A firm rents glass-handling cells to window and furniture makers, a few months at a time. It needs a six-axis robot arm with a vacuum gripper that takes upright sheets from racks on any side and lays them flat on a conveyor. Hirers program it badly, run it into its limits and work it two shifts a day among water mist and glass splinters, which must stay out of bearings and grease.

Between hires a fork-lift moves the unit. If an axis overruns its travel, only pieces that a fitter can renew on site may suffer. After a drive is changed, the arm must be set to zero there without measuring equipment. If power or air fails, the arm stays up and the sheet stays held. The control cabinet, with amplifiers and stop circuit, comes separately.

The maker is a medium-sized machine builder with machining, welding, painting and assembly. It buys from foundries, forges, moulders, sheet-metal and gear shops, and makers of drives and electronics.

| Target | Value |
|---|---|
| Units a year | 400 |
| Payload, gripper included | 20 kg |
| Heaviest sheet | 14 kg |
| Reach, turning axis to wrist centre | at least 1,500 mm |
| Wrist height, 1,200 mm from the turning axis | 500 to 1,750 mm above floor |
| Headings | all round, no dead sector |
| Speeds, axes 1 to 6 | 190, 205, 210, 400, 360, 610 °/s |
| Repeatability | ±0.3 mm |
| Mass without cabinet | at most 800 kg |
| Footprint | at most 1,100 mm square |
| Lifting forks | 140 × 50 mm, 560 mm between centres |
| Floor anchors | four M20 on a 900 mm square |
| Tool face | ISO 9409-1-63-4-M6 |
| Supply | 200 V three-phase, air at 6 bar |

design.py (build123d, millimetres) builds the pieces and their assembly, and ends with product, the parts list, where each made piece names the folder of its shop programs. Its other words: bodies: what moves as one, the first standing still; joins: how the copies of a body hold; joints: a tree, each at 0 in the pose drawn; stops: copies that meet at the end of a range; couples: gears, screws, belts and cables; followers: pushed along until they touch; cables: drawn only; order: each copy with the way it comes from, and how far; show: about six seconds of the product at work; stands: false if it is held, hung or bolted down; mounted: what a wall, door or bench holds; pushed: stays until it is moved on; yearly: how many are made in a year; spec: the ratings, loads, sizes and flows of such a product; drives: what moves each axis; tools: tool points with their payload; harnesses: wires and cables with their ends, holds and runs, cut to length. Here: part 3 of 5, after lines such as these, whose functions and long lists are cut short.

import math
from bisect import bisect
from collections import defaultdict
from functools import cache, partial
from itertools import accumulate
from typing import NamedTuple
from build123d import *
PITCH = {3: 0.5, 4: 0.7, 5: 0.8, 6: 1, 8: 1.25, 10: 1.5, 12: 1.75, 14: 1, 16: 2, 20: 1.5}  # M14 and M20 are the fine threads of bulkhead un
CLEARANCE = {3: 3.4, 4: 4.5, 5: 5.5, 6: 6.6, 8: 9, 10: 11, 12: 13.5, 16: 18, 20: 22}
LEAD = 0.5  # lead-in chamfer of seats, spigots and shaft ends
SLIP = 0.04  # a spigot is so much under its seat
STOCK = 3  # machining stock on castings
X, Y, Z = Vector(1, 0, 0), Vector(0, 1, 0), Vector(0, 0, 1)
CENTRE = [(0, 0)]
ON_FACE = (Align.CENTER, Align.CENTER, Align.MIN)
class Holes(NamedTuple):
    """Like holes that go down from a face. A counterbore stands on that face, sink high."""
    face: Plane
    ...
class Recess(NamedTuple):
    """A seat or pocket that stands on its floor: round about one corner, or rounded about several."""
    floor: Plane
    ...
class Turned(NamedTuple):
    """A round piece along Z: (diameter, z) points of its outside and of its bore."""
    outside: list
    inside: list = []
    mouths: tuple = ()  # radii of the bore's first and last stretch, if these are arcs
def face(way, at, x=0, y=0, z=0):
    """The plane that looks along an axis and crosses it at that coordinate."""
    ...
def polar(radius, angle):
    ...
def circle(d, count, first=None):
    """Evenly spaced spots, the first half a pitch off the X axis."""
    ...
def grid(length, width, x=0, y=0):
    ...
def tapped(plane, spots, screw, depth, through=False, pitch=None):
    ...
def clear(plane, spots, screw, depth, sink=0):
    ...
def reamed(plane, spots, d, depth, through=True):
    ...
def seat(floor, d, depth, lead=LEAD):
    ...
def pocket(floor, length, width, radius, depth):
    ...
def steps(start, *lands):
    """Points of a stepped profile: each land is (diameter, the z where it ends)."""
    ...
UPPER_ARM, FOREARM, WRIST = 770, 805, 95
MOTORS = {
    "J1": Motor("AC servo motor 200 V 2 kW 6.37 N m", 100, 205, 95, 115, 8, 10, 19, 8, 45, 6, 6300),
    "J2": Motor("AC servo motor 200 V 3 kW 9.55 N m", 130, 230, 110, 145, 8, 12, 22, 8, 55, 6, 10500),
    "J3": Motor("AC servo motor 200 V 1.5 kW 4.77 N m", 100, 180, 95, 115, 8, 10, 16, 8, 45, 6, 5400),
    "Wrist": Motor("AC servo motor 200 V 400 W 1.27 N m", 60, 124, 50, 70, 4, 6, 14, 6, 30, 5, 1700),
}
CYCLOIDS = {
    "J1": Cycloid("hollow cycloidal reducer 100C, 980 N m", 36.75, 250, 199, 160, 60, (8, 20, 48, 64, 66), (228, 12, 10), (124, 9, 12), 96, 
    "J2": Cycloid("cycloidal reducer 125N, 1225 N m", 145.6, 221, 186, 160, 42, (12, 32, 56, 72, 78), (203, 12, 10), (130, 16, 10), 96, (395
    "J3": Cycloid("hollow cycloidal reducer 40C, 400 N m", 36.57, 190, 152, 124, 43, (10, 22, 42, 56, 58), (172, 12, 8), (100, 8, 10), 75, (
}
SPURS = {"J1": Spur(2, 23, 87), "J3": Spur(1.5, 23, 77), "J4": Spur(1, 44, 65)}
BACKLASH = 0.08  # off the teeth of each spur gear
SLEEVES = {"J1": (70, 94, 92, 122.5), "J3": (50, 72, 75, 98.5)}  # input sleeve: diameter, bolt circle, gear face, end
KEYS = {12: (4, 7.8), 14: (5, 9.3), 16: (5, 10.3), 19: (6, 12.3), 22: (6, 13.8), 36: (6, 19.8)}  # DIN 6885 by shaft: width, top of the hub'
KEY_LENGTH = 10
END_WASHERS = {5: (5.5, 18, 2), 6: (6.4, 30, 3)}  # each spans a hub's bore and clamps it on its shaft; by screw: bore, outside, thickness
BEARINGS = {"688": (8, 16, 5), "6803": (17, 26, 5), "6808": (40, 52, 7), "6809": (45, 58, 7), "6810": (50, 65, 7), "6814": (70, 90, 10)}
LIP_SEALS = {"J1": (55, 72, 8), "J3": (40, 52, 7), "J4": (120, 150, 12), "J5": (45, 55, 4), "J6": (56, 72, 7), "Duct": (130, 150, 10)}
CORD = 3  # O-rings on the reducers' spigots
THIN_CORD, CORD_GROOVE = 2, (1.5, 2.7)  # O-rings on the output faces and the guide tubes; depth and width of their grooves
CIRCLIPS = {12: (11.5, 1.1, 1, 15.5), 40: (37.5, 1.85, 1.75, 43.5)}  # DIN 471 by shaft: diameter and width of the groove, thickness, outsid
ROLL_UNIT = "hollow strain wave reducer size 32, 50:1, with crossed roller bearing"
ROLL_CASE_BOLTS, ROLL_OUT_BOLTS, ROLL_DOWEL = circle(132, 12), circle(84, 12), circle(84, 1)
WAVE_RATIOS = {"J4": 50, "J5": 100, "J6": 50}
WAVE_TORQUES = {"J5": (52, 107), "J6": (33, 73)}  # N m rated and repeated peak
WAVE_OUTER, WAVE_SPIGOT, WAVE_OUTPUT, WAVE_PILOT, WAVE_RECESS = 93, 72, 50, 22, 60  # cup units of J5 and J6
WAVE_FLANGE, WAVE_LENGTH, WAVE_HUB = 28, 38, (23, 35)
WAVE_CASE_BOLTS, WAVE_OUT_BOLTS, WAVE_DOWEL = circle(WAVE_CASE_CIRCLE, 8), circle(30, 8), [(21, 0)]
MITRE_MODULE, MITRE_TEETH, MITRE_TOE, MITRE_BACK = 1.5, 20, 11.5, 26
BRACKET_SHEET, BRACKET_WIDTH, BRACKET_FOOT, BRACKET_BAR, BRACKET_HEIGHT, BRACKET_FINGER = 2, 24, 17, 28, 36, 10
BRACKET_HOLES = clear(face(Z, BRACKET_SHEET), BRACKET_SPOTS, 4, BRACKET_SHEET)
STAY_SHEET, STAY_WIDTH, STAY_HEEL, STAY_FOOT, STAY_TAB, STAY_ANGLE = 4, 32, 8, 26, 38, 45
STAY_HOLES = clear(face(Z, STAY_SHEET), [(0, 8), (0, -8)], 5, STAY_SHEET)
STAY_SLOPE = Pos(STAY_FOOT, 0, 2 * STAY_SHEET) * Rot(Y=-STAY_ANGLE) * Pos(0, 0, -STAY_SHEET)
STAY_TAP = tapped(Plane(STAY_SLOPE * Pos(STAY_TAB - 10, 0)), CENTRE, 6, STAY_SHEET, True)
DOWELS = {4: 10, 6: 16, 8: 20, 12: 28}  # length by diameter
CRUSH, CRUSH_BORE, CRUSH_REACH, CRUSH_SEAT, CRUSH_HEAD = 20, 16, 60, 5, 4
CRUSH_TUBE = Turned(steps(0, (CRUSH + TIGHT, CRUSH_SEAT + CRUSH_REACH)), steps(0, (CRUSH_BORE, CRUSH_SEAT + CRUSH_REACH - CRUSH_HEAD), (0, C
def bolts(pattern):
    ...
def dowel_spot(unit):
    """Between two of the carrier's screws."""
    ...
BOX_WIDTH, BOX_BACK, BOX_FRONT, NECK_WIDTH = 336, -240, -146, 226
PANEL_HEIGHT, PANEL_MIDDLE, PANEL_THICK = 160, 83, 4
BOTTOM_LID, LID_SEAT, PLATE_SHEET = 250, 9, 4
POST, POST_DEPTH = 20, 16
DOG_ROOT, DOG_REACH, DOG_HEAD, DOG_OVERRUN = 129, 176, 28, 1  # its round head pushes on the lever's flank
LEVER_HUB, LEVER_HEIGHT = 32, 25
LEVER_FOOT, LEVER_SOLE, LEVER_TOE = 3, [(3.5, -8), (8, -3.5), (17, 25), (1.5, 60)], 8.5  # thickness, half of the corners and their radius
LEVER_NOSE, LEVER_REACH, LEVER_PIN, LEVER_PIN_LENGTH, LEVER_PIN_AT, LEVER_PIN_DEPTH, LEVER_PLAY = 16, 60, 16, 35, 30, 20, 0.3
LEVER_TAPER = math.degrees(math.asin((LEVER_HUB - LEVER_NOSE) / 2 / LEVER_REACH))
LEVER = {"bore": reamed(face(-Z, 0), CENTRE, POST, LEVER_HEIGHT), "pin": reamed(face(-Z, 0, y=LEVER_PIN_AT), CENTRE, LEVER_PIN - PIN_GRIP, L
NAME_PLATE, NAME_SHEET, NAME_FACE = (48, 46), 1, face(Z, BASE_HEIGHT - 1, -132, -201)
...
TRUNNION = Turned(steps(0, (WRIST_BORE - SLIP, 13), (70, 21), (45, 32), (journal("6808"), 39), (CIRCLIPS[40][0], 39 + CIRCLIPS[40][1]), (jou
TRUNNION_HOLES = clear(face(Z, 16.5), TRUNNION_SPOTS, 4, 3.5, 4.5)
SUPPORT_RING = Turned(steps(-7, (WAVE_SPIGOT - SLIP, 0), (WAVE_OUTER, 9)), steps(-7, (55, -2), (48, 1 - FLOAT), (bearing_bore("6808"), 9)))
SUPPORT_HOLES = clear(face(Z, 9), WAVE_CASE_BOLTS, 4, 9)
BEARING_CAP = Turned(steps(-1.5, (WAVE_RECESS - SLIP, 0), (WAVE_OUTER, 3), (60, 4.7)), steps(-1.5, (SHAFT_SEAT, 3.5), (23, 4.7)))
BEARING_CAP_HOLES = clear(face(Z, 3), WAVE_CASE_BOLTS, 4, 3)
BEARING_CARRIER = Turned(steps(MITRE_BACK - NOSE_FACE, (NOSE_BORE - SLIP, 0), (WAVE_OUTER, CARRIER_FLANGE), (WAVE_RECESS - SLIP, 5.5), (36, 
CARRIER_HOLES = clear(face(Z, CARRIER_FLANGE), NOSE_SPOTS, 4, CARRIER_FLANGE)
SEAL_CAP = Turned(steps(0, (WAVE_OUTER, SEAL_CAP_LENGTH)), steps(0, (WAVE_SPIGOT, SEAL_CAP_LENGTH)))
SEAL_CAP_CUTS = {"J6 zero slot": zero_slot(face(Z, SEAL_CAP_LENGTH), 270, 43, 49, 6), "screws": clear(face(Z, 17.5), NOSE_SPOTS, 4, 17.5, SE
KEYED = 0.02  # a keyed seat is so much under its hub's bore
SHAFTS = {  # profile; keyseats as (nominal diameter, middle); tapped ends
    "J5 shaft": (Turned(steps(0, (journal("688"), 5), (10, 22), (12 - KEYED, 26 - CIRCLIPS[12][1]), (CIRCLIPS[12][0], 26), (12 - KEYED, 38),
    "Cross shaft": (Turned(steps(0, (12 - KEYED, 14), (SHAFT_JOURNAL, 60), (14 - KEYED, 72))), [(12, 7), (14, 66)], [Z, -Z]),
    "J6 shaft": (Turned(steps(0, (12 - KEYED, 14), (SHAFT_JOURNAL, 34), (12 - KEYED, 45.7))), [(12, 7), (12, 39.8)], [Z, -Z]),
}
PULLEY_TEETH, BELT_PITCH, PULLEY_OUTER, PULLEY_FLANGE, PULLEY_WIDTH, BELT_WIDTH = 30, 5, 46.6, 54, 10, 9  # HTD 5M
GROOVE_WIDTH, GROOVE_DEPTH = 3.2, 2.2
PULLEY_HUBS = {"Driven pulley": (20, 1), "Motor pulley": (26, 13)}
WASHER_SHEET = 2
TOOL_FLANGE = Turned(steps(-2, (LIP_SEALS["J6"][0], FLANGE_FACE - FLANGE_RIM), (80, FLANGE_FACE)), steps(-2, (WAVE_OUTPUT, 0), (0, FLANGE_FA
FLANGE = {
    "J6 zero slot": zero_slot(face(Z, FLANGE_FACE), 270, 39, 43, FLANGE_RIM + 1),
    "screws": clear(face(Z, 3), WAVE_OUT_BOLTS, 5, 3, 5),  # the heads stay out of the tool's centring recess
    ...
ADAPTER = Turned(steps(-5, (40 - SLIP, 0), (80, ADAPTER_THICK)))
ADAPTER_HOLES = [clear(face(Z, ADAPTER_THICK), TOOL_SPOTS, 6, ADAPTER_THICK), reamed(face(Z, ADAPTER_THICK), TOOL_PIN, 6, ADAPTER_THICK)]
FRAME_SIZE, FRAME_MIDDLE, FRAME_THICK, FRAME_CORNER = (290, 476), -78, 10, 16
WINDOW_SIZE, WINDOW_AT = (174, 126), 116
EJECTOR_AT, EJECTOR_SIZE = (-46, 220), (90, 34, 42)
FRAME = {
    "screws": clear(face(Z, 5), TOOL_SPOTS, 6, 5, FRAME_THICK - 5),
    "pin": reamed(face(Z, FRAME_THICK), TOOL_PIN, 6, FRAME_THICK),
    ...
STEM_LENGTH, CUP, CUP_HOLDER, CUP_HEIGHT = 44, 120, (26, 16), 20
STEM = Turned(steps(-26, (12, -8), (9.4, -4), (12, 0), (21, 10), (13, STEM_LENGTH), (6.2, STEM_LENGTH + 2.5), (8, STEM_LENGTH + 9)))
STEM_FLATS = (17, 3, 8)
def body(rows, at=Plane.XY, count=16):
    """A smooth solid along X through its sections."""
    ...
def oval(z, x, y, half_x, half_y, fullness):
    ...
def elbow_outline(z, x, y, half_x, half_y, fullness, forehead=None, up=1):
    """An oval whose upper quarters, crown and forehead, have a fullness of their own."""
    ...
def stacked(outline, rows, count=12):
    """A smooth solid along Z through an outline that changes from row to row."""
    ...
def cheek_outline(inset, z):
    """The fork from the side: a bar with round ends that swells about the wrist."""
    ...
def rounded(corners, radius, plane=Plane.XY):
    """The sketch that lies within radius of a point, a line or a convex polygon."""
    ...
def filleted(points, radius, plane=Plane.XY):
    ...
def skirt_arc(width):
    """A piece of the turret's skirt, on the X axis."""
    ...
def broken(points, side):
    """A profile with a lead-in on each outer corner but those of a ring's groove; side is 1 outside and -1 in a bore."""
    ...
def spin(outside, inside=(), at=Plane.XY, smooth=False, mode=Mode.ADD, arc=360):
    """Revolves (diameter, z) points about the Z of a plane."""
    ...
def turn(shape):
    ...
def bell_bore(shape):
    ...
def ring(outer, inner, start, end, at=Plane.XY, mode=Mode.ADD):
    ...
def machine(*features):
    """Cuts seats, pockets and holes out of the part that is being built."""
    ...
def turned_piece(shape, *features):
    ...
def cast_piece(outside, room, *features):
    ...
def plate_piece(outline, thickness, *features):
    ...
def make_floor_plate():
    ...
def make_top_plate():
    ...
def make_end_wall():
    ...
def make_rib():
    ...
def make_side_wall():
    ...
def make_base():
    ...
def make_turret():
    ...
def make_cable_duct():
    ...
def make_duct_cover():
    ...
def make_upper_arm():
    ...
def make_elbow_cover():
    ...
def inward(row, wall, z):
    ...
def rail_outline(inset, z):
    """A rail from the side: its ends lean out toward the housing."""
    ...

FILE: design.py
@cache
def elbow_outside():
    with BuildPart() as elbow:
        add(stacked(elbow_outline, [ELBOW_RIM, ELBOW_WAIST]))
        add(stacked(elbow_outline, ELBOW_ROWS, 8))
        add(body(NOSE_ROWS, count=8))
        add(body(LUG_ROWS, count=6))
        spin(STOP_BOSS, at=face(Z, 0, *J3_STOP).rotated((0, 0, 90)))
        loft([rounded([J3_STOP, (96, J3_STOP[1])], d / 2 - 7, Plane.XY.offset(z)) for d, z in STOP_BOSS])
        loft([rounded(BROW, radius, Plane.XY.offset(z)) for radius, z in ((BROW_CORNER, CAP_FACE - STOCK), (BROW_CORNER + 2, -RAIL_AT))])
        for side in (1, -1):
            loft([rail_outline(*row) for row in ((0, side * (RAIL_AT - RAIL_WIDTH / 2)), (0.6, side * (RAIL_AT + RAIL_WIDTH / 2)))])
    return elbow.part


@cache
def elbow_room(past=6):
    """The motors' room, open to the cap and the nose, and the J3 gear room.."""
    deck = ELBOW_DECK - STOCK
    with BuildPart() as room:
        add(stacked(elbow_outline, [inward(ELBOW_RIM, ELBOW_WALL, CAP_FACE - past), inward(ELBOW_RIM, ELBOW_WALL, deck)]))
        extrude(filleted(BROW_ROOM, 6, Plane.XY.offset(CAP_FACE + ELBOW_WALL + 7)), -CAP_FACE - 2 * ELBOW_WALL - RAIL_AT - 7, dir=Z)
        spin([(76, 80), (76, 112), (108, 122), (108, J4_FLANGE + STOCK), (136, J4_FLANGE + STOCK), (136, J4_FACE + past)], at=face(X, 0))
        for spot in POST_SPOTS:
            spin([(22, CASE_FOOT - STOCK), (24, deck + 1)], at=face(Z, 0, *spot), mode=Mode.SUBTRACT)
        spin([(46, deck - 1), (46, J3_FLOOR), (196, J3_FLOOR), (192, 94), (128, 96), (128, J3_FACE - 13), (146, J3_FACE - 13), (146, J3_FACE + past)])
    return room.part


def make_elbow_housing():
    return cast_piece(elbow_outside(), elbow_room(), *ELBOW.values(), *PAD.values(), J3_INLET)


def cap_outline(inset, fall, fullness, z):
    z, x, y, half_x, half_y, _ = inward(ELBOW_RIM, inset, z)
    return elbow_outline(z, x, fall / 2 - y, half_x, half_y - fall / 2, ELBOW_RIM[-1], fullness, -1)


def motor_cap_bodies():
    with BuildPart() as room:
        add(stacked(cap_outline, CAP_ROOM))
        for notch in CAP_NOTCHES:  # a rib behind each notch
            spin([(29, -16), (35, 85)], at=notch.floor.rotated((0, 0, 180 * (notch.floor.origin.X < 0))), mode=Mode.SUBTRACT)
    return stacked(cap_outline, CAP_ROWS), room.part


def make_motor_cap():
    return cast_piece(*motor_cap_bodies(), *CAP.values(), *CAP_NOTCHES)


@cache
def tube_outside():
    with BuildPart() as tube:
        spin([(COLLAR, -STOCK), (COLLAR, 9), (COLLAR - 5, 13), TUBE_FLARE[0]])
        spin(TUBE_FLARE, smooth=True)
        ring(TUBE, 0, TUBE_FLARE[-1][1], TUBE_LENGTH + STOCK)
        spin([(24, -5), (16, 0)], at=TUBE_BOSS.face.rotated((45, 0, 0)))
    return tube.part


@cache
def tube_room(past=6):
    lip = TUBE_LENGTH - TUBE_LIP - STOCK
    with BuildPart() as room:
        spin([(TUBE_BORE, -past), (TUBE_BORE, lip - 3), (TUBE_BORE - 1, lip), (TUBE_NECK - 2 * STOCK, lip), (TUBE_NECK - 2 * STOCK, TUBE_LENGTH + past)])
    return room.part


def make_forearm_tube():
    with BuildPart() as tube:
        add(tube_outside())
        add(tube_room(), mode=Mode.SUBTRACT)
        ring(COLLAR + 2, COLLAR_ROOT, COLLAR_THICK, COLLAR_THICK + TUBE_BACK_FACE.depth, mode=Mode.SUBTRACT)
        machine(*TUBE_CUTS.values(), TUBE_BACK_FACE, TUBE_BOSS)
    return tube.part

@cache
def fork_outside():
    side = FORK_SIDE + STOCK
    length, width, _ = BELLY_SIZE
    with BuildPart() as fork:
        add(Solid.make_loft([cheek_outline(*row) for row in ((0, -side), (-2.5, 0), (0, side))], ruled=True))
        add(body(HUMP_ROWS, count=22))
        loft([filleted(grid(2 * (length + grow), 30 + 2 * grow, BELLY_AT, BELLY_FACE - STOCK + 15), 3, Plane.XY.offset(z)) for grow, z in ((0, -width), (1.5, 0), (0, width))], ruled=True)
        loft([filleted(grid(STAY_WIDTH + 2 * grow, 20 + 2 * grow, CHEEK_CLIP_AT, CHEEK_PAD - STOCK + 10), 4, Plane.XY.offset(z)) for grow, z in ((0.5, 1 - FORK_GAP), (-0.5, 1 - FORK_SIDE))])
    return fork.part


@cache
def fork_room(past=6):
    """The motors' room with its windows, and the throat in which the wrist swings."""
    with BuildPart() as room:
        extrude(filleted(grid(224, 82, 552, 3), 8), LEDGE - 12, both=True)
        extrude(filleted(grid(140, 72), 8, face(-Y, -30, BELLY_AT - 14)), -30 - BELLY_FACE + past)
        ring(40, 0, FORK_AT + 9, 445, face(X, 0))
        for x, _ in WRIST_MOTORS.values():
            extrude(filleted(grid(70, 63, x), 3), FORK_SIDE, both=True)
        for way in (Z, -Z):
            extrude(filleted(grid(198, 64), 5, face(way, (LEDGE + STOCK) * way.Z, 570)), FORK_SIDE - LEDGE - STOCK + past)
        extrude(filleted(FORK_THROAT, 10), FORK_GAP, both=True)
    return room.part


def make_fork():
    with BuildPart() as fork:
        add(fork_outside())
        add(fork_room(), mode=Mode.SUBTRACT)
        ring(TUBE + 12, TUBE_NECK - SLIP, 0, 10, face(-X, FORK_AT), Mode.SUBTRACT)
        machine(*FORK.values())
    return fork.part


def side_cover_bodies():
    return stacked(cheek_outline, SIDE_COVER_ROWS, 20), stacked(cheek_outline, SIDE_COVER_ROOM, 9)


def make_side_cover():
    return cast_piece(*side_cover_bodies(), *SIDE_COVER.values())


def belly_outline(end, side, z):
    return oval(z, 0, 0, BELLY_SIZE[0] - end, BELLY_SIZE[1] - side, BELLY_SIZE[2])


def belly_cover_bodies():
    return stacked(belly_outline, BELLY_ROWS, 8), stacked(belly_outline, BELLY_ROOM, 8)


def make_belly_cover():
    return cast_piece(*belly_cover_bodies(), *BELLY.values(), *BELLY_NOTCHES)


@cache
def wrist_outside():
    side = WRIST_SIDE + STOCK
    with BuildPart() as wrist:
        spin([(WRIST_BARREL - 2, -side), (WRIST_BARREL + 1, 0), (WRIST_BARREL - 2, side)], at=Plane.XY.rotated((0, 0, 180)))
        ring(WAVE_OUTER + 2, 0, 0, NOSE_FACE + STOCK, face(X, 0))
        split(bisect_by=face(-X, NOSE_FACE + STOCK))
    return wrist.part


@cache
def wrist_room(past=6):
    with BuildPart() as room:
        spin([(WAVE_SPIGOT - 2 * STOCK, -WRIST_SIDE - past), (WAVE_SPIGOT - 2 * STOCK, -HUB_SEAT - STOCK), (WRIST_BORE - 2 * STOCK, -HUB_SEAT - STOCK), (WRIST_BORE - 2 * STOCK, WRIST_SIDE + past)], at=Plane.XY.rotated((0, 0, 180)))
        ring(NOSE_BORE - 2 * STOCK, 0, 0, NOSE_FACE + past, face(X, 0))
    return room.part


def make_wrist_body():
    return cast_piece(wrist_outside(), wrist_room(), *WRIST_CUTS.values(), *WRIST_GREASE)


# ---------------------------------------------------------------- sheet and milled pieces


def make_bottom_lid():
    return plate_piece(rounded(CENTRE, BOTTOM_LID / 2), PLATE_SHEET, BOTTOM_LID_HOLES, *BASE_BRACKETS.values())


def make_connector_panel():
    cutouts = [pocket(face(Z, 0, *spot), *SOCKET_CUTOUT, 2, PANEL_THICK) for spot in SOCKET_SPOTS]
    return plate_piece(filleted(grid(BOX_WIDTH, PANEL_HEIGHT), 8), PANEL_THICK, *cutouts, *PANEL.values())


def make_encoder_board():
    return plate_piece(filleted(grid(*BOARD_SIZE), BOARD_CORNER), BOARD_THICK, BOARD_HOLES, CELL_PEGS)


def make_gland_plate():
    return plate_piece(rounded(CENTRE, HATCH_OUTER / 2), GLAND_SHEET, *GLAND_PLATE.values())


def make_access_plate():
    return plate_piece(rounded(ACCESS_SPOTS, ACCESS_CORNER), PLATE_SHEET, ACCESS_HOLES)


def make_name_plate():
    return plate_piece(filleted(grid(*NAME_PLATE), 2), NAME_SHEET, NAME_HOLES)


def ring_holes(axis):
    return clear(face(Z, RING_SHEET), bolts(CYCLOIDS[axis].carrier_bolts), 10, RING_SHEET)


def pressure_ring(axis):
    d = CYCLOIDS[axis].carrier_bolts[0]
    return plate_piece(rounded(CENTRE, (d + RING_WIDTH) / 2), RING_SHEET, seat(Plane.XY, d - RING_WIDTH - 2 * RING_SHEET, RING_SHEET, 0), ring_holes(axis))


def make_j2_pressure_ring():
    return pressure_ring("J2")


def make_j3_pressure_ring():
    return pressure_ring("J3")


def make_motor_plate():
    """Its slots set the belt's tension."""
    slots = [Recess(Plane.XY, [(x - PLATE_SLOT / 2, y), (x + PLATE_SLOT / 2, y)], CLEARANCE[4] / 2, MOTOR_PLATE) for x, y in MOTOR_PLATE_SPOTS]
    return plate_piece(filleted(grid(*MOTOR_PLATE_SIZE), 6), MOTOR_PLATE, *slots, seat(Plane.XY, MOTORS["Wrist"].pilot + 0.3, MOTOR_PLATE, 0), MOTOR_PLATE_TAPS)


def make_pulley_washer():
    return plate_piece(rounded(CENTRE, PULLEY_FLANGE / 2), WASHER_SHEET, clear(face(Z, WASHER_SHEET), CENTRE, 5, WASHER_SHEET))


def make_tie_bracket():
    """A tie goes round the neck of the T or round its bar."""
    t = BRACKET_SHEET
    with BuildPart() as bracket:
        with BuildSketch(Plane.XZ) as side:
            Polygon((0, 0), (BRACKET_FOOT, 0), (BRACKET_FOOT, t), (t, t), (t, BRACKET_HEIGHT), (0, BRACKET_HEIGHT), align=None)
            fillet(side.vertices().sort_by_distance((0, 0))[0], 2 * t)
            fillet(side.vertices().sort_by_distance((t, t))[0], t)
        extrude(amount=BRACKET_WIDTH / 2, both=True)
        with Locations(*((0, s * (BRACKET_WIDTH + BRACKET_FINGER) / 2, BRACKET_FOOT) for s in (1, -1))):
            Box(4 * t, BRACKET_WIDTH, BRACKET_BAR - BRACKET_FOOT, align=ON_FACE, mode=Mode.SUBTRACT)
        machine(BRACKET_HOLES)
    return bracket.part


def make_conduit_stay():
    t = STAY_SHEET
    with BuildPart() as stay:
        with Locations((STAY_FOOT, 0)):
            Box(STAY_HEEL + STAY_FOOT, STAY_WIDTH, t, align=(Align.MAX, Align.CENTER, Align.MIN))
        revolve(stay.faces().sort_by(Axis.X)[-1], Axis((STAY_FOOT, 0, 2 * t), -Y), STAY_ANGLE)
        with Locations(STAY_SLOPE):
            Box(STAY_TAB, STAY_WIDTH, t, align=(Align.MIN, Align.CENTER, Align.MAX))
        machine(STAY_HOLES, STAY_TAP)
    return stay.part


def stepped_piece(levels, *features):
    with BuildPart() as piece:
        for outline, top in levels.values():
            extrude(outline, top, dir=Z)
        machine(*features)
    return piece.part


def lever_levels():
    """Outline and top of each level, from the top down: a tapered finger, on a thin foot that keeps splinters out of the pocket."""
    (a, b), (c, d) = polar(LEVER_HUB / 2, LEVER_TAPER), polar(LEVER_NOSE / 2, LEVER_TAPER)
    with BuildSketch() as finger:
        with BuildLine():
            ThreePointArc((-a, b), (0, -LEVER_HUB / 2), (a, b))
            Line((a, b), (c, LEVER_REACH + d))
            ThreePointArc((c, LEVER_REACH + d), (0, LEVER_REACH + LEVER_NOSE / 2), (-c, LEVER_REACH + d))
            Line((-c, LEVER_REACH + d), (-a, b))
        make_face()
    foot = rounded([*LEVER_SOLE, *((-x, y) for x, y in LEVER_SOLE[::-1])], LEVER_TOE)
    return {"finger": (finger.sketch, LEVER_HEIGHT), "foot": (foot, LEVER_FOOT)}


def make_stop_lever():
    return stepped_piece(lever_levels(), *LEVER.values())


def block_levels():
    """A wedge whose flanks stand square to the tubes, on a foot that fills the notch."""
    (inner, outer), root = BLOCK_RADII, BLOCK_SEATS[0].floor.offset(CRUSH_SEAT).origin
    flank = [(x, root.Y + (x - root.X) * math.tan(math.radians(STRIKE_ANGLE))) for x in BLOCK_RADII]
    wedge = filleted([*((x, -y) for x, y in flank), *flank[::-1]], 2)
    return {"wedge": (wedge, BLOCK_HEIGHT), "foot": (filleted(grid(outer - inner, BLOCK_WIDTH, (inner + outer) / 2), BLOCK_CORNER), BLOCK_FOOT)}


def make_stop_block():
    return stepped_piece(block_levels(), BLOCK_HOLES, *BLOCK_SEATS)


def dog_levels():
    with BuildSketch() as nose:
        Polygon(*((x, -y) for x, y in DOG_NECK), *DOG_NECK[::-1], align=None)
        with Locations((DOG_REACH, 0)):
            Circle(DOG_HEAD / 2)
        fillet(nose.vertices().filter_by(lambda corner: corner.X < DOG_REACH), CASE_CORNER)
    with BuildSketch() as foot:
        add(skirt_arc(DOG_WIDTH))
        add(filleted([(x, s * DOG_HEAD / 2) for s in (-1, 1) for x in (DOG_ROOT, DOG_REACH + DOG_HEAD / 2 + 1)[::-s]], CASE_CORNER))
        fillet([foot.vertices().sort_by_distance(polar(SKIRT_RIM[1], s * math.degrees(math.asin(DOG_HEAD / 2 / SKIRT_RIM[1]))))[0] for s in (1, -1)], CASE_CORNER)
    return {"nose": (nose.sketch, DOG_THICK), "foot": (foot.sketch, DOG_FOOT)}


def make_stop_dog():
    return stepped_piece(dog_levels(), DOG_HOLES, DOG_DOWELS)


def make_zero_pointer():
    return plate_piece(skirt_arc(POINTER_WIDTH), POINTER_THICK, *POINTER.values())


def make_gear_case():
    return plate_piece(filleted(CASE_OUTLINE, CASE_CORNER), CASE_LENGTH, *GEAR_CASE.values(), CASE_GREASE)


def make_gear_case_lid():
    return plate_piece(filleted(LID_OUTLINE, CASE_CORNER), CASE_LID, *GEAR_LID.values(), LID_BRACKET)


def make_gripper_frame():
    windows = [pocket(face(Z, 0, FRAME_MIDDLE, s * WINDOW_AT), *WINDOW_SIZE, 12, FRAME_THICK) for s in (1, -1)]
    return plate_piece(filleted(grid(*FRAME_SIZE, FRAME_MIDDLE), FRAME_CORNER), FRAME_THICK, *windows, *FRAME.values())


# ---------------------------------------------------------------- turned pieces and gears


def spanner_flats(across, start, length):
    return [pocket(face(Z, start, s * (across / 2 + 10)), 20, 60, 7, length) for s in (1, -1)]


def keyseat(d, middle):
    """DIN 6885 form A, toward +X."""
    width = KEYS[d][0]
    reach = (KEY_LENGTH - width) / 2
    return Recess(face(X, d / 2 - width / 2 - 0.5, z=middle), [(0, -reach), (0, reach)], width / 2, width)


def shaft_end(shape, way):
    return tapped(face(way, shape.outside[-1 if way.Z > 0 else 0][1]), CENTRE, 5, 9)


def keyway(d, start, end):
    width, top = KEYS[d]
    with Locations((0, 0, start)):
        Box(top, width, end - start, align=(Align.MIN, Align.CENTER, Align.MIN), mode=Mode.SUBTRACT)


def key_on_shaft(d, start, end):
    width, top = KEYS[d]
    with Locations((d / 2 - 2, 0, start)):
        Box(top - 0.3 - d / 2 + 2, width - 0.02, end - start, align=(Align.MIN, Align.CENTER, Align.MIN))


def gear_outline(module, teeth, z, backlash):
    """Involute teeth of 20 degrees, one on the X axis; backlash in modules."""
    pitch = module * teeth / 2
    base, root, tip = pitch * math.cos(math.radians(20)), pitch - 1.25 * module, pitch + module

    def involute(r):
        angle = math.acos(min(base / r, 1))
        return math.tan(angle) - angle

    def flank(r, k, side):
        half = module * (math.pi / 2 - backlash) / 2 / pitch + involute(pitch) - involute(r)
        return Vector(*polar(r, 360 * k / teeth + side * math.degrees(half)), z)

    edges, radii = [], (max(base, root), pitch, tip)
    for k in range(teeth):
        up, down = [flank(r, k, -1) for r in radii], [flank(r, k, 1) for r in radii[::-1]]
        gap = [down[-1], *([flank(root, k, 1), flank(root, k + 1, -1)] if base > root else []), flank(radii[0], k + 1, -1)]
        edges += [Edge.make_three_point_arc(*up), Edge.make_line(up[-1], down[0]), Edge.make_three_point_arc(*down), *map(Edge.make_line, gap, gap[1:])]
    return Wire(edges)


def motor_of(axis):
    return MOTORS.get(axis, MOTORS["Wrist"])


def pinion_blank(axis):
    (length, hub, start, end), spur = PINIONS[axis], SPURS[axis]
    root, tip = spur.module * (spur.pinion - 2.5), spur.module * (spur.pinion + 2)
    return Turned(steps(0, (min(hub, root), start), (tip, end), *([(hub, length)] if end < length else [])), steps(0, (motor_of(axis).shaft, length)))


def gear_blank(axis):
    tip = SPURS[axis].module * (SPURS[axis].gear + 2)
    if axis == "J4":
        return Turned(steps(0, (ROLL_JOURNAL, 7), (49, ROLL_GEAR_TEETH[0]), (tip, ROLL_GEAR_TEETH[1]), (49, 22), (ROLL_JOURNAL, 29)), steps(0, (ROLL_BORE, 29)))
    width, shoulder, top = GEARS[axis]
    return Turned(steps(0, (tip, width), (shoulder, top)), steps(0, (SLEEVES[axis][0] + KEYED, top)))


def gear_holes(axis):
    width = GEARS[axis][0]
    return clear(face(Z, width - 6), circle(SLEEVES[axis][1], 6), 5, width - 6, 6)


def toothed(blank, module, teeth):
    """A turned blank with its teeth cut."""
    with BuildPart() as gear:
        tip = module * (teeth + 2)
        spin(gear_profile(blank, tip, 1), broken(blank.inside, -1))
        extrude(Face(gear_outline(module, teeth, -1, BACKLASH / module)), blank.outside[-1][1] + 2, dir=Z, mode=Mode.INTERSECT)
    return gear.part


def gear_profile(blank, tip, over=0):
    """The blank's outside: lead-ins on the hubs, square corners at the teeth."""
    return [(tip + over if d == tip - 2 * LEAD else d, z) for d, z in broken(blank.outside, 1) if d != tip]


def pinion(axis):
    with BuildPart() as gear:
        add(toothed(pinion_blank(axis), *SPURS[axis][:2]))
        keyway(motor_of(axis).shaft, 0, PINIONS[axis][0])
    return gear.part


def hollow_gear(axis):
    with BuildPart() as gear:
        add(toothed(gear_blank(axis), SPURS[axis].module, SPURS[axis].gear))
        keyway(36, 0, gear_blank(axis).inside[-1][1]) if axis == "J4" else machine(gear_holes(axis))
    return gear.part


def shaft(name):
    shape, keyseats, ends = SHAFTS[name]
    return turned_piece(shape, *(keyseat(*k) for k in keyseats), *(shaft_end(shape, way) for way in ends))


def pulley_blank(name):
    """The toothed part begins at z = 3."""
    hub, length = PULLEY_HUBS[name]
    return Turned(steps(1 - length, (hub, 1), (PULLEY_FLANGE, 3), (PULLEY_OUTER, 3 + PULLEY_WIDTH)), steps(1 - length, (14, 3 + PULLEY_WIDTH)))


def pulley(name):
    blank = pulley_blank(name)
    with BuildPart() as wheel:
        turn(blank)
        with BuildSketch(Plane.XY.offset(3)):
            with PolarLocations(PULLEY_OUTER / 2 - GROOVE_DEPTH + GROOVE_WIDTH, PULLEY_TEETH):
                SlotOverall(2 * GROOVE_WIDTH, GROOVE_WIDTH)
        extrude(amount=PULLEY_WIDTH, mode=Mode.SUBTRACT)
        keyway(14, blank.inside[0][1], blank.inside[-1][1])
    return wheel.part


def make_j1_pinion():
    return pinion("J1")


def make_j3_pinion():
    return pinion("J3")


def make_j4_pinion():
    return pinion("J4")


def make_j1_gear():
    return hollow_gear("J1")


def make_j3_gear():
    return hollow_gear("J3")


def make_j4_gear():
    return hollow_gear("J4")


def make_j5_shaft():
    return shaft("J5 shaft")


def make_cross_shaft():
    return shaft("Cross shaft")


def make_j6_shaft():
    return shaft("J6 shaft")


def make_driven_pulley():
    return pulley("Driven pulley")


def make_motor_pulley():
    return pulley("Motor pulley")


def make_j1_guide_tube():
    return turned_piece(GUIDE_TUBES["J1"], GUIDE_HOLES["J1"])


def make_j3_guide_tube():
    return turned_piece(GUIDE_TUBES["J3"], GUIDE_HOLES["J3"])


def liner(axis):
    with BuildPart() as sleeve:
        spin(broken(LINERS[axis].outside, 1))
        bell_bore(LINERS[axis])
        machine(LINER_HOLES[axis])
    return sleeve.part


def make_j1_liner():
    return liner("J1")


def make_j3_liner():
    return liner("J3")


def make_j4_liner():
    return liner("J4")


def make_crush_tube():
    return turned_piece(CRUSH_TUBE)


def make_stop_post():
    return turned_piece(STOP_POST, *spanner_flats(*POST_FLATS))


def make_output_disc():
    return turned_piece(OUTPUT_DISC, *DISC.values())


def make_wrist_hub():
    return turned_piece(WRIST_HUB, *HUB.values())


def make_trunnion():
    return turned_piece(TRUNNION, TRUNNION_HOLES)


def make_support_ring():
    return turned_piece(SUPPORT_RING, SUPPORT_HOLES)


def make_bearing_cap():
    return turned_piece(BEARING_CAP, BEARING_CAP_HOLES)


def make_bearing_carrier():
    return turned_piece(BEARING_CARRIER, CARRIER_HOLES)


def make_seal_cap():
    return turned_piece(SEAL_CAP, *SEAL_CAP_CUTS.values())


def make_tool_flange():
    return turned_piece(TOOL_FLANGE, *FLANGE.values())


def make_adapter():
    return turned_piece(ADAPTER, *ADAPTER_HOLES)

def make_cup_stem():
    return turned_piece(STEM, *spanner_flats(*STEM_FLATS))


# ---------------------------------------------------------------- bought units and standard parts

HEADS = {  # diameter and height by thread
    "ISO4762": {3: (5.5, 3), 4: (7, 4), 5: (8.5, 5), 6: (10, 6), 8: (13, 8), 10: (16, 10), 12: (18, 12), 16: (24, 16)},
    "ISO7380": {3: (5.7, 1.65), 4: (7.6, 2.2), 5: (9.5, 2.75), 6: (10.5, 3.3)},
}
HEX_KEYS = {"ISO4762": {3: 2.5, 4: 3, 5: 4, 6: 5, 8: 6, 10: 8, 12: 10, 16: 14}, "ISO7380": {3: 2, 4: 2.5, 5: 3, 6: 4}, "ISO4026": {8: 4}, "DIN906": {8: 4, 10: 5}}
SCREW_NAMES, SCREW_CLASSES = {"ISO4762": "Cap screw", "ISO7380": "Button screw"}, {"ISO4762": 12.9, "ISO7380": 10.9}


def hexagon(across, start, end, mode=Mode.ADD):
    with BuildSketch(Plane.XY.offset(start)) as flats:
        RegularPolygon(across / 2, 6, major_radius=False)
    extrude(flats.sketch, end - start, dir=Z, mode=mode)


def screw(standard, m, length):
    head, height = HEADS.get(standard, {}).get(m, (0, 0))
    crown = {"ISO4762": [(head, 0), (head, height)], "ISO7380": [(head, 0), (head, 0.15 * height), (0.9 * head, 0.45 * height), (0.5 * head, height)], "ISO4026": [], "DIN906": []}[standard]
    with BuildPart() as bolt:
        spin([(m - 1.2, -length), (m, 0.6 - length), (m, 0), *crown])
        hexagon(HEX_KEYS[standard][m], height - (0.55 * height or m / 2.5), height, Mode.SUBTRACT)
    return bolt.part


def plain_ring(inner, outer, width):
    with BuildPart() as piece:
        ring(outer, inner, 0, width)
    return piece.part


def hex_part(across, height, below=None, above=None, bore=0, bore_from=-100):
    """A nut, bolt, plug, gland or union: a hexagon on z = 0, with a (diameter, length) below and above it."""
    with BuildPart() as piece:
        hexagon(across, 0, height)
        if below:
            ring(below[0], 0, -below[1], 0)
        if above:
            spin([(above[0], height), (above[0], height + above[1] - 2), (above[0] - 3, height + above[1])])
        if bore:
            ring(bore, 0, bore_from, 100, mode=Mode.SUBTRACT)
    return piece.part


def bearing_ring(size, outer):
    """Half of a sealed ball bearing; the outer ring carries balls and seals."""
    bore, outside, width = BEARINGS[size]
    depth = outside - bore
    with BuildPart() as half:
        ring(*((outside, bore + 0.37 * depth) if outer else (bore + 0.32 * depth, bore)), 0, width)
        with Locations((0, 0, width / 2)):
            Torus((bore + 0.37 * depth) / 2, 0.06 * depth + 0.02 * (not outer), mode=Mode.ADD if outer else Mode.SUBTRACT)
    return half.part


def lip_seal(inner, outer, width):
    with BuildPart() as seal:
        spin(steps(0, (outer, width)), [(inner + 2, 0), (inner, 0.4 * width), (inner, 0.6 * width), (inner + 2, width)])
    return seal.part


def o_ring(bore, cord):
    with BuildPart() as seal:
        Torus((bore + cord) / 2, cord / 2)
    return seal.part


def circlip(d):
    # Of even width and without its eyes
    groove, _, thick, outside = CIRCLIPS[d]
    with BuildPart() as clip:
        spin(steps(0, (outside, thick)), steps(0, (groove, thick)), arc=340)
    return clip.part


def parallel_key(d):
    width = KEYS[d][0]
    return plate_piece(rounded(keyseat(d, 0).corners, width / 2), width)


def motor_sockets(motor):
    """Middles of the mouths of the power and the encoder socket; those of the small motor lie flush."""
    if motor is MOTORS["Wrist"]:
        return [Vector(0, motor.frame / 2, -share * motor.length) for share in (0.45, 0.66)]
    return Vector(0, motor.frame / 2 + 12, -0.7 * motor.length), Vector(0, motor.frame / 2 + 4, -0.9 * motor.length)


def motor_holes(motor):
    return clear(face(-Z, -motor.flange), circle(motor.bolts, 4), motor.screw, motor.flange)


def motor_part(motor, part):
    """Stator with flange, brake, encoder, or the rotor that runs through the three."""
    size, length, (power, signal) = motor.frame, motor.length, motor_sockets(motor)
    with BuildSketch() as section_:
        Rectangle(size, size)
        Circle(0.57 * size, mode=Mode.INTERSECT)
        with Locations(*circle(motor.bolts + 4, 4)):
            Circle(motor.screw + 2.5, mode=Mode.SUBTRACT)
    with BuildPart() as piece:
        if part == "motor":
            extrude(section_.sketch, -0.6 * length)
            extrude(filleted(grid(size, size), size / 9), motor.flange, dir=-Z)
            ring(motor.pilot - SLIP, 0, 0, 2.5)
            spin(steps(-length, (motor.shaft + 6.2, -0.52 * length), (size / 2 + 1, -0.12 * length), (motor.shaft + 6.2, 3)), mode=Mode.SUBTRACT)
            machine(motor_holes(motor))
        elif part == "rotor":
            shaft_ = motor.shaft + 6
            spin(steps(-0.9 * length, (size / 2, 1.5 - 0.9 * length), (8, -0.76 * length), (0.65 * size, -0.72 * length), (shaft_, -0.51 * length), (size / 2, -0.13 * length), (shaft_, motor.shoulder), (motor.shaft - KEYED, motor.reach)))
            key_on_shaft(motor.shaft, motor.shoulder + 3, motor.reach - 2)
            machine(motor_end(motor))
        else:
            mouth = power if part == "brake" else signal
            if part == "brake":
                extrude(section_.sketch.moved(Pos(0, 0, -0.6 * length)), -0.2 * length)
            else:
                spin([(0.68 * size, -length), (0.74 * size, 3 - length), (0.76 * size, -0.8 * length)])
            if mouth.Y > size / 2:
                extrude(filleted(grid(24, 24), 5, face(Y, mouth.Y, z=mouth.Z)), mouth.Y - 0.3 * size, dir=-Y)
            else:  # the encoder's lead runs forward in a channel of the brake
                extrude(filleted(grid(16, 0.3 * length), 1, face(Y, mouth.Y, z=-0.755 * length)), 8.5, dir=-Y, mode=Mode.SUBTRACT if part == "brake" else Mode.ADD)
            room = steps(-0.8 * length, (9, -0.77 * length), (0.65 * size + 2, -0.71 * length), (motor.shaft + 7, 0)) if part == "brake" else steps(-0.93 * length, (size / 2 + 2, -0.86 * length), (9, 0))
            spin(room, mode=Mode.SUBTRACT)
    return piece.part


def motor_end(motor):
    return tapped(face(Z, motor.reach), CENTRE, motor.end_screw, 12)


def case_holes(unit):
    _, bearing, flange, *_ = unit.levels
    return clear(face(-Z, bearing), bolts(unit.case_bolts), unit.case_bolts[2], flange - bearing, (bearing - unit.levels[0]) * (unit is CYCLOIDS["J1"]))


def carrier_taps(unit):
    return tapped(face(-Z, 0), bolts(unit.carrier_bolts), unit.carrier_bolts[2], 22)


def carrier_dowel(unit):
    return reamed(face(-Z, 0), dowel_spot(unit), 8, 10, False)


def cycloid_case(unit):
    start, bearing, flange, spigot, _ = unit.levels
    front = [(unit.outer, flange)] if case_holes(unit).sink else [(unit.spigot - 2, bearing), (unit.outer, flange)]
    with BuildPart() as case:
        turn(Turned(steps(start, *front, (unit.spigot - SLIP, spigot)), steps(start, (unit.carrier + 0.2, start + 8), (unit.carrier + 12.2, spigot - 8), (unit.carrier + 0.2, spigot))))
        ring(unit.spigot, unit.spigot - 5, flange + 4, flange + 8, mode=Mode.SUBTRACT)
        machine(case_holes(unit))
    return case.part


def cycloid_carrier(axis):
    """The output, with its main bearing's land, and the three crank gears that the input drives."""
    unit = CYCLOIDS[axis]
    start, _, _, spigot, end = unit.levels
    sun = SLEEVES[axis][0] if axis in SLEEVES else unit.hollow - 2
    planet = (unit.carrier - sun) / 2 - 2
    with BuildPart() as carrier:
        turn(Turned(steps(0, (unit.carrier - SLIP, start + 8.1), (unit.carrier + 12, spigot - 8.1), (unit.carrier, end)), steps(0, (unit.hollow, end - 14), (max(sun + 0.2, unit.hollow + 2), end))))
        for spot in circle(sun + planet + 0.6, 3):
            spin(steps(end, (12, end + 1), (planet, end + 7)), at=face(Z, 0, *spot))
        ring(unit.face_seal + 2 * CORD_GROOVE[1], unit.face_seal, 0, CORD_GROOVE[0], mode=Mode.SUBTRACT)
        machine(carrier_taps(unit), carrier_dowel(unit))
    return carrier.part


def sleeve_taps(axis):
    _, bolt_circle, gear_face, _ = SLEEVES[axis]
    return tapped(face(Z, gear_face), circle(bolt_circle, 6), 5, 9, True)


def input_sleeve(axis):
    (d, bolt_circle, gear_face, end), unit = SLEEVES[axis], CYCLOIDS[axis]
    start = unit.levels[-1] - 13.9
    return turned_piece(Turned(steps(start, (d, gear_face - 9), (bolt_circle + 12, gear_face), (d, end)), steps(start, (unit.hollow, end))), sleeve_taps(axis))


def input_gear():
    motor = MOTORS["J2"]
    length = motor.reach - motor.shoulder + 1
    with BuildPart() as gear:
        turn(Turned(steps(0, (CYCLOIDS["J2"].hollow - 2, length)), steps(0, (motor.shaft, length))))
        keyway(motor.shaft, 0, length)
    return gear.part


ROLL_HOLES, ROLL_TAPS = clear(face(Z, 16), ROLL_CASE_BOLTS, 5, 16), tapped(face(Z, J4_OUTPUT - J4_FLANGE), ROLL_OUT_BOLTS, 5, 9)
WAVE_HOLES, WAVE_TAPS = clear(face(Z, WAVE_LENGTH), WAVE_CASE_BOLTS, 4, WAVE_LENGTH - WAVE_FLANGE), tapped(face(-Z, 0), WAVE_OUT_BOLTS, 5, 8.5)
ROLL_PIN, WAVE_PIN = reamed(ROLL_TAPS.face, ROLL_DOWEL, 6, DOWELS[6] / 2, False), reamed(WAVE_TAPS.face, WAVE_DOWEL, 4, 6, False)


def roll_part(part):
    """The J4 unit on its flange, output toward +Z."""
    out = J4_OUTPUT - J4_FLANGE
    with BuildPart() as piece:
        if part == "case":
            turn(Turned(steps(-12, (115 - SLIP, 0), (142, 16), (120, out - 3)), steps(-12, (36.2, -6), (82, 6), (108.2, 16), (100.2, out - 3))))
            machine(ROLL_HOLES)
        elif part == "flexspline":
            spin(steps(-5, (81.6, 6.1), (108, 15.9), (100 - SLIP, out)), steps(-5, (79.6, 11), (36.2, out)))
            machine(ROLL_TAPS, ROLL_PIN)
        else:
            tail = CASE_AT + 4 - J4_FLANGE
            turn(Turned(steps(tail, (36 - SLIP, -5), (79.2, 5), (36 - SLIP, out - 4)), steps(tail, (29, out - 4))))
            key_on_shaft(36, tail + 3, tail + 26)
    return piece.part


def wave_part(part):
    """A J5 or J6 unit on its output face, input toward +Z."""
    start, end = WAVE_HUB
    with BuildPart() as piece:
        if part == "case":
            turn(Turned(steps(3, (WAVE_SPIGOT - SLIP, WAVE_FLANGE), (WAVE_OUTER, WAVE_LENGTH)), steps(3, (50.2, 6), (58.2, 12), (50.2, WAVE_LENGTH - 2), (WAVE_RECESS, WAVE_LENGTH))))
            machine(WAVE_HOLES)
        elif part == "flexspline":
            spin(steps(0, (WAVE_OUTPUT - SLIP, 6.1), (58, 11.9), (WAVE_OUTPUT, end)), steps(0, (WAVE_PILOT, 12.5), (48, end)))
            machine(WAVE_TAPS, WAVE_PIN)
        else:
            spin(steps(start, (19, start + 3), (47.6, end - 1), (19, end)), steps(start, (12, end)))
            keyway(12, start, end)
    return piece.part


def mitre_gear():
    # Apex at the origin; the teeth are thinner than the bought gear's
    heel = MITRE_MODULE * MITRE_TEETH / 2
    with BuildPart() as gear:
        add(Solid.make_loft([gear_outline(MITRE_MODULE * z / heel, MITRE_TEETH, z, 0.25) for z in (MITRE_TOE, heel + 1)], ruled=True))
        ring(20, 0, heel + 1, MITRE_BACK)
        ring(12, 0, 0, MITRE_BACK, mode=Mode.SUBTRACT)
        keyway(12, 0, MITRE_BACK)
    return gear.part


def belt(axis):
    # Drawn without its teeth
    centres = [(WRIST_MOTORS[axis][0] - FOREARM, 0), (0, 0)]
    return plate_piece(rounded(centres, PULLEY_OUTER / 2 + 1.7), BELT_WIDTH, Recess(Plane.XY, centres, PULLEY_OUTER / 2, BELT_WIDTH))


SOCKET_HOLES = clear(face(Z, 4), grid(*SOCKET_SCREWS), 4, 4)
SOCKET_HEIGHT, SOCKET_INSERT, HOOD_LENGTH, HOOD_GLAND = 28, 12, 76, 34
CODING_PIN = (4, 12)
CONNECTORS = {  # contacts, insert, coding pins
    "Motor": (30, "modular insert of 6 x 40 A and 24 x 10 A, pins on the robot", grid(27, 77.5)[:2]),
    "Signal": (40, "insert of 40 x 10 A, sockets on the robot, screened hood", grid(27, 77.5)[2:]),
}


def panel_socket(coding):
    with BuildPart() as socket:
        extrude(filleted(grid(45, 113), 4), 4)
        extrude(filleted(grid(43, 93), 5), SOCKET_HEIGHT)
        extrude(filleted(grid(34, 84), 2), SOCKET_INSERT, dir=-Z)
        with Locations(*((x, y, 8) for x, y in grid(47, 60))):
            Box(4.2, 16, 34, align=ON_FACE)  # locking levers, without their hooks
        with Locations(*((x, y, SOCKET_HEIGHT) for x, y in coding)):
            Cylinder(CODING_PIN[0] / 2, CODING_PIN[1], align=ON_FACE)
        machine(SOCKET_HOLES)
    return socket.part


def hooded_plug(coding):
    with BuildPart() as plug:
        loft([filleted(grid(*size), 5, Plane.XY.offset(z)) for size, z in (((42.8, 93), 0), ((42.8, 93), 20), ((40, 80), HOOD_LENGTH))], ruled=True)
        extrude(filleted(grid(30, 94), 2, Plane.XY.offset(34)), HOOD_LENGTH - 36)  # raised flats on its two narrow sides
        hexagon(36, HOOD_LENGTH, HOOD_LENGTH + 22)
        spin([(34, HOOD_LENGTH + 22), (28, HOOD_LENGTH + HOOD_GLAND)])
        machine(Holes(face(-Z, 0), [(x, -y) for x, y in coding], CODING_PIN[0] + 0.2, CODING_PIN[1], through=False))
    return plug.part


def earth_bar():
    width, length, height = BAR_SIZE
    with BuildPart() as bar:
        Box(width, length, height, align=ON_FACE)
        with Locations(*((0, y, height) for y in BAR_WAYS)):
            Cylinder(3, 3, align=ON_FACE)  # clamping screws
        machine(BAR_HOLES, Holes(face(X, width / 2, z=height / 2), [(y, 0) for y in BAR_WAYS], 4.5, width))
    return bar.part


CUP_TAP = tapped(face(-Z, 0), CENTRE, 8, 9.5)
CUP_PORT, CUP_UNION = tapped(face(X, 16, z=CUP_HOLDER[1] / 2), CENTRE, 8, 6, pitch=1), 16


def suction_cup():
    """Bellows cup on its holder; the port for its union points along +X."""
    holder, height = CUP_HOLDER
    top = height + CUP_HEIGHT
    with BuildPart() as cup:
        spin([(holder, 0), (holder, height), (CUP - 14, height + 1), (CUP - 6, height + 5), (CUP - 18, height + 10), (CUP, top - 2), (CUP, top)], [(0, 0), (0, top - 9), (CUP - 26, top - 8), (CUP - 4, top)])
        ring(14, 0, -8, 0, CUP_PORT.face)
        ring(3, 0, height / 2, top, face(Z, 0, 9), Mode.SUBTRACT)
        machine(CUP_TAP, CUP_PORT)
    return cup.part


TEE_HEIGHT, TEE_ARM, TEE_STUD, UNION_HEIGHT, UNION_TAIL = 13, 17, 8, 17, 20


def air_elbow():
    with BuildPart() as elbow:
        add(hex_part(17, 5, (14, UNION_TAIL), (11, TEE_HEIGHT - 3)))
        ring(12, 0, -7, TEE_ARM, face(X, 0, z=TEE_HEIGHT))
        ring(4, 0, -2, TEE_ARM, face(X, 0, z=TEE_HEIGHT), Mode.SUBTRACT)
        ring(3.8, 0, -UNION_TAIL, TEE_HEIGHT, mode=Mode.SUBTRACT)
    return elbow.part


def vacuum_tee():
    """It lies flat on a stud, its branch toward -Y."""
    run, branch = face(X, 0, z=TEE_HEIGHT), face(-Y, 0, z=TEE_HEIGHT)
    with BuildPart() as tee:
        add(hex_part(13, 5, (6, TEE_STUD), (10, TEE_HEIGHT - 3)))
        for d, mode in ((12, Mode.ADD), (4, Mode.SUBTRACT)):
            ring(d, 0, -TEE_ARM, TEE_ARM, run, mode)
            ring(d - 0.2, 0, 0, TEE_ARM, branch, mode)
    return tee.part


CLIP_SHEET, CLIP_WIDTH, CLIP_TAIL = 1, 12, 10.5
CLIP_BORES = {"Hose clip": 22, "Pair clip": 10.5, "Line clip": 6}  # for the conduit, for hose and cable, and for one hose
CLIP_HOLE = clear(face(Z, CLIP_SHEET), CENTRE, 6, CLIP_SHEET)


def clip_eye(bore):
    return 0, -bore / 2 - CLIP_TAIL, bore / 2 + 1.2 * CLIP_SHEET


def hose_clip(bore):
    eye = clip_eye(bore)
    with BuildPart() as clip:
        extrude(rounded([(0, 0), eye[:2]], CLIP_WIDTH / 2 - 0.3), CLIP_SHEET, dir=Z)
        ring(bore + 2 * CLIP_SHEET, 0, -CLIP_WIDTH / 2, CLIP_WIDTH / 2, face(X, 0, *eye))
        ring(bore, 0, -CLIP_WIDTH, CLIP_WIDTH, face(X, 0, *eye), Mode.SUBTRACT)
        machine(CLIP_HOLE)
    return clip.part


EJECTOR_PORTS, EJECTOR_INLET, EJECTOR_SOCKET, EJECTOR_OUTLETS, TOOL_SOCKET = 32, 38, 20, (-6, -20), 12  # height and places of the ports on its inner side
EJECTOR_HOLES = clear(face(Z, EJECTOR_SIZE[2] - 10), FRAME["ejector taps"].spots, 4, EJECTOR_SIZE[2] - 10, 10)


def ejector():
    # Only its ports are drawn; valves, switch, nozzle and exhaust are the bought unit's
    length, width, height = EJECTOR_SIZE
    with BuildPart() as unit:
        extrude(filleted(grid(length, width), 4), height)
        for x in (EJECTOR_INLET, *EJECTOR_OUTLETS):
            ring(4, 0, 0, width, face(Y, 0, x, z=EJECTOR_PORTS), Mode.SUBTRACT)
        ring(3, 0, *sorted(EJECTOR_OUTLETS), face(X, 0, y=3, z=EJECTOR_PORTS), Mode.SUBTRACT)
        ring(12, 0, 0, TOOL_SOCKET, face(Y, width / 2, EJECTOR_SOCKET, z=EJECTOR_PORTS))
        extrude(filleted(grid(36, 24), 3, face(Z, height)), 4)  # the vacuum switch's display
        spin(steps(0, (14, 8), (24, 56), (16, 64)), at=face(-X, -length / 2, z=16))  # silencer
        machine(EJECTOR_HOLES)
    return unit.part


# ---------------------------------------------------------------- list of pieces

WHITE, YELLOW, BLACK = "#cdd5c3 paint", "#d9960f paint", "black paint"
STEEL, ALLOY, GEAR_STEEL, CAST_ALLOY, BAR, SHEET = "mild steel S235", "alloy steel 42CrMo4", "case-hardening steel 16MnCr5", "aluminium A356", "aluminium 6061-T6", "aluminium 5052-H32"
PIECES, MAKERS = {}, {}


def female(*patterns):
    return [{"male": False, "d": h.screw, "pitch": h.pitch, "from": h.face.from_local_coords((*spot, 0)), "to": h.face.from_local_coords((*spot, -h.depth))} for h in patterns if isinstance(h, Holes) and h.kind == "tapped" for spot in h.spots]


def male(d, start, end, pitch=None):
    return [{"male": True, "d": d, "pitch": pitch or PITCH[d], "from": [0, 0, start], "to": [0, 0, end]}]


def made(maker, material, finish, **more):
    folder = maker.__name__.removeprefix("make_")
    name = folder.replace("_", " ").capitalize()
    PIECES[name], MAKERS[name] = {"folder": folder, "material": material, "finish": finish, **more}, maker


def bought(name, what, maker, **more):
    PIECES[name], MAKERS[name] = {"bought": what, **more}, maker
    return name


for maker in (make_floor_plate, make_top_plate, make_end_wall, make_side_wall, make_rib):
    made(maker, STEEL, YELLOW)
for maker in (make_turret, make_cable_duct, make_duct_cover, make_upper_arm, make_elbow_cover, make_elbow_housing, make_motor_cap, make_forearm_tube, make_fork, make_side_cover, make_belly_cover, make_wrist_body):
    made(maker, CAST_ALLOY, WHITE)
for maker in (make_j1_pinion, make_j3_pinion, make_j4_pinion, make_j1_gear, make_j3_gear, make_j4_gear):
    made(maker, GEAR_STEEL, "steel")
for maker in (make_j5_shaft, make_cross_shaft, make_j6_shaft, make_trunnion):
    made(maker, ALLOY, "steel")
for maker in (make_gear_case, make_gear_case_lid, make_driven_pulley, make_motor_pulley, make_support_ring, make_bearing_cap, make_bearing_carrier, make_adapter, make_gripper_frame):
    made(maker, BAR, "aluminium")
for maker in (make_j1_liner, make_j3_liner, make_j4_liner):
    made(maker, "acetal (POM)", "white plastic")
for maker in (make_j1_guide_tube, make_j3_guide_tube, make_j2_pressure_ring, make_j3_pressure_ring, make_wrist_hub):
    made(maker, "steel C45", "blackened steel")
for maker in (make_bottom_lid, make_motor_plate, make_pulley_washer, make_tie_bracket, make_conduit_stay):
    made(maker, STEEL, "zinc steel")
made(make_base, "ductile iron", WHITE, threads=female(BASE["post tap"]))
made(make_connector_panel, STEEL, BLACK, threads=female(PANEL["ports"]))
made(make_gland_plate, SHEET, WHITE)
made(make_access_plate, SHEET, WHITE)
made(make_name_plate, SHEET, "aluminium")
made(make_zero_pointer, BAR, WHITE)
made(make_stop_post, ALLOY, "zinc steel", threads=male(12, -POST_DEPTH - 4, STOP_POST.outside[0][1]))
made(make_stop_lever, ALLOY, WHITE)
made(make_stop_block, "steel C45", "zinc steel")
made(make_crush_tube, STEEL, "zinc steel")
made(make_stop_dog, ALLOY, WHITE)
made(make_output_disc, "steel C45", WHITE)
made(make_encoder_board, "FR4", "green plastic")
made(make_seal_cap, BAR, BLACK)
made(make_tool_flange, ALLOY, "blackened steel")
made(make_cup_stem, "free-cutting steel 11SMnPb30", "blackened steel", threads=male(12, -8, -26) + male(8, STEM_LENGTH + 2.5, STEM_LENGTH + 9))

for size, motor in MOTORS.items():
    for part, share, finish in (("motor", 0.55, BLACK), ("rotor", 0.22, "steel"), ("brake", 0.18, BLACK), ("encoder", 0.05, "black plastic")):
        threads = {"threads": female(motor_end(motor))} if part == "rotor" else {}
        bought(f"{size} {part}", f"{motor.name}, with shaft seal, 24 V spring brake and 17-bit absolute encoder", partial(motor_part, motor, part), grams=round(share * motor.grams), finish=finish, **threads)
for axis, unit in CYCLOIDS.items():
    bought(f"{axis} reducer case", unit.name, partial(cycloid_case, unit), grams=unit.grams[0], finish="blackened steel", material="steel")
    bought(f"{axis} reducer carrier", unit.name, partial(cycloid_carrier, axis), grams=unit.grams[1], finish="steel", material="steel", threads=female(carrier_taps(unit)))
    threads = {"threads": female(sleeve_taps(axis))} if axis in SLEEVES else {}
    bought(f"{axis} reducer input", unit.name, partial(input_sleeve, axis) if threads else input_gear, grams=unit.grams[2], finish="steel", material="steel", **threads)
    rings = {"spigot": (unit.spigot - 5, CORD), "face": (unit.face_seal, THIN_CORD), **({"tube": (LIP_SEALS[axis][0], THIN_CORD)} if axis in SLEEVES else {})}
    for where, sizes in rings.items():
        bought(f"{axis} {where} O ring", "ORING {}x{}".format(*sizes), partial(o_ring, *sizes), material="rubber NBR", finish="black rubber")
for axis, ratio in WAVE_RATIOS.items():
    what, maker, taps, grams = (ROLL_UNIT, roll_part, ROLL_TAPS, 3100) if axis == "J4" else ("high-torque cup strain wave reducer size 20, {}:1, {} N m rated, {} peak, with crossed roller bearing".format(ratio, *WAVE_TORQUES[axis]), wave_part, WAVE_TAPS, 980)
    for part, share in (("case", 0.59), ("flexspline", 0.27), ("wave generator", 0.14)):
        bought(f"{axis} reducer {part}", what, partial(maker, part), grams=round(share * grams), finish="steel", material="steel", **({"threads": female(taps)} if part == "flexspline" else {}))
for size in BEARINGS:
    for half in ("inner", "outer"):
        bought(f"Bearing {size} {half}", f"ball bearing {size}-2RS", partial(bearing_ring, size, half == "outer"), finish="steel")
for axis, sizes in LIP_SEALS.items():
    bought(f"{axis} lip seal", "radial shaft seal {} x {} x {}".format(*sizes), partial(lip_seal, *sizes), material="rubber NBR", finish="black rubber")
for axis, (x, _) in WRIST_MOTORS.items():
    bought(f"{axis} belt", f"toothed belt HTD {2 * (FOREARM - x) + PULLEY_TEETH * BELT_PITCH}-5M-{BELT_WIDTH}", partial(belt, axis), material="rubber CR", finish="black rubber")
for d in (12, 14):
    bought(f"Key {KEYS[d][0]}", f"parallel key DIN 6885 A {KEYS[d][0]} x {KEYS[d][0]} x {KEY_LENGTH}", partial(parallel_key, d), material="steel", finish="steel")
bought("Mitre gear", f"hardened mitre gear, module {MITRE_MODULE}, {MITRE_TEETH} teeth, bore 12 with keyway", mitre_gear, material="steel", finish="steel")
for name, sizes in zip(("Small end washer", "Large end washer"), END_WASHERS.values()):
    bought(name, "hardened washer {} x {} x {}, 45 HRC".format(*sizes), partial(plain_ring, *sizes), material="steel", finish="blackened steel")
bought("Foot washer", "ISO7089 M16", partial(plain_ring, 17, 30, 3))
for d, length in DOWELS.items():
    bought(f"Dowel {d}", f"ISO2338 {d}x{length}", partial(turned_piece, Turned(steps(0, (d, length)))))
bought("Tool dowel", "ISO2338 6x24", partial(turned_piece, Turned(steps(0, (6, 24)))))
bought("Ring dowel", "hollow dowel {} x {} x {}".format(*RING_DOWEL), partial(plain_ring, *RING_DOWEL), material="steel", finish="steel")
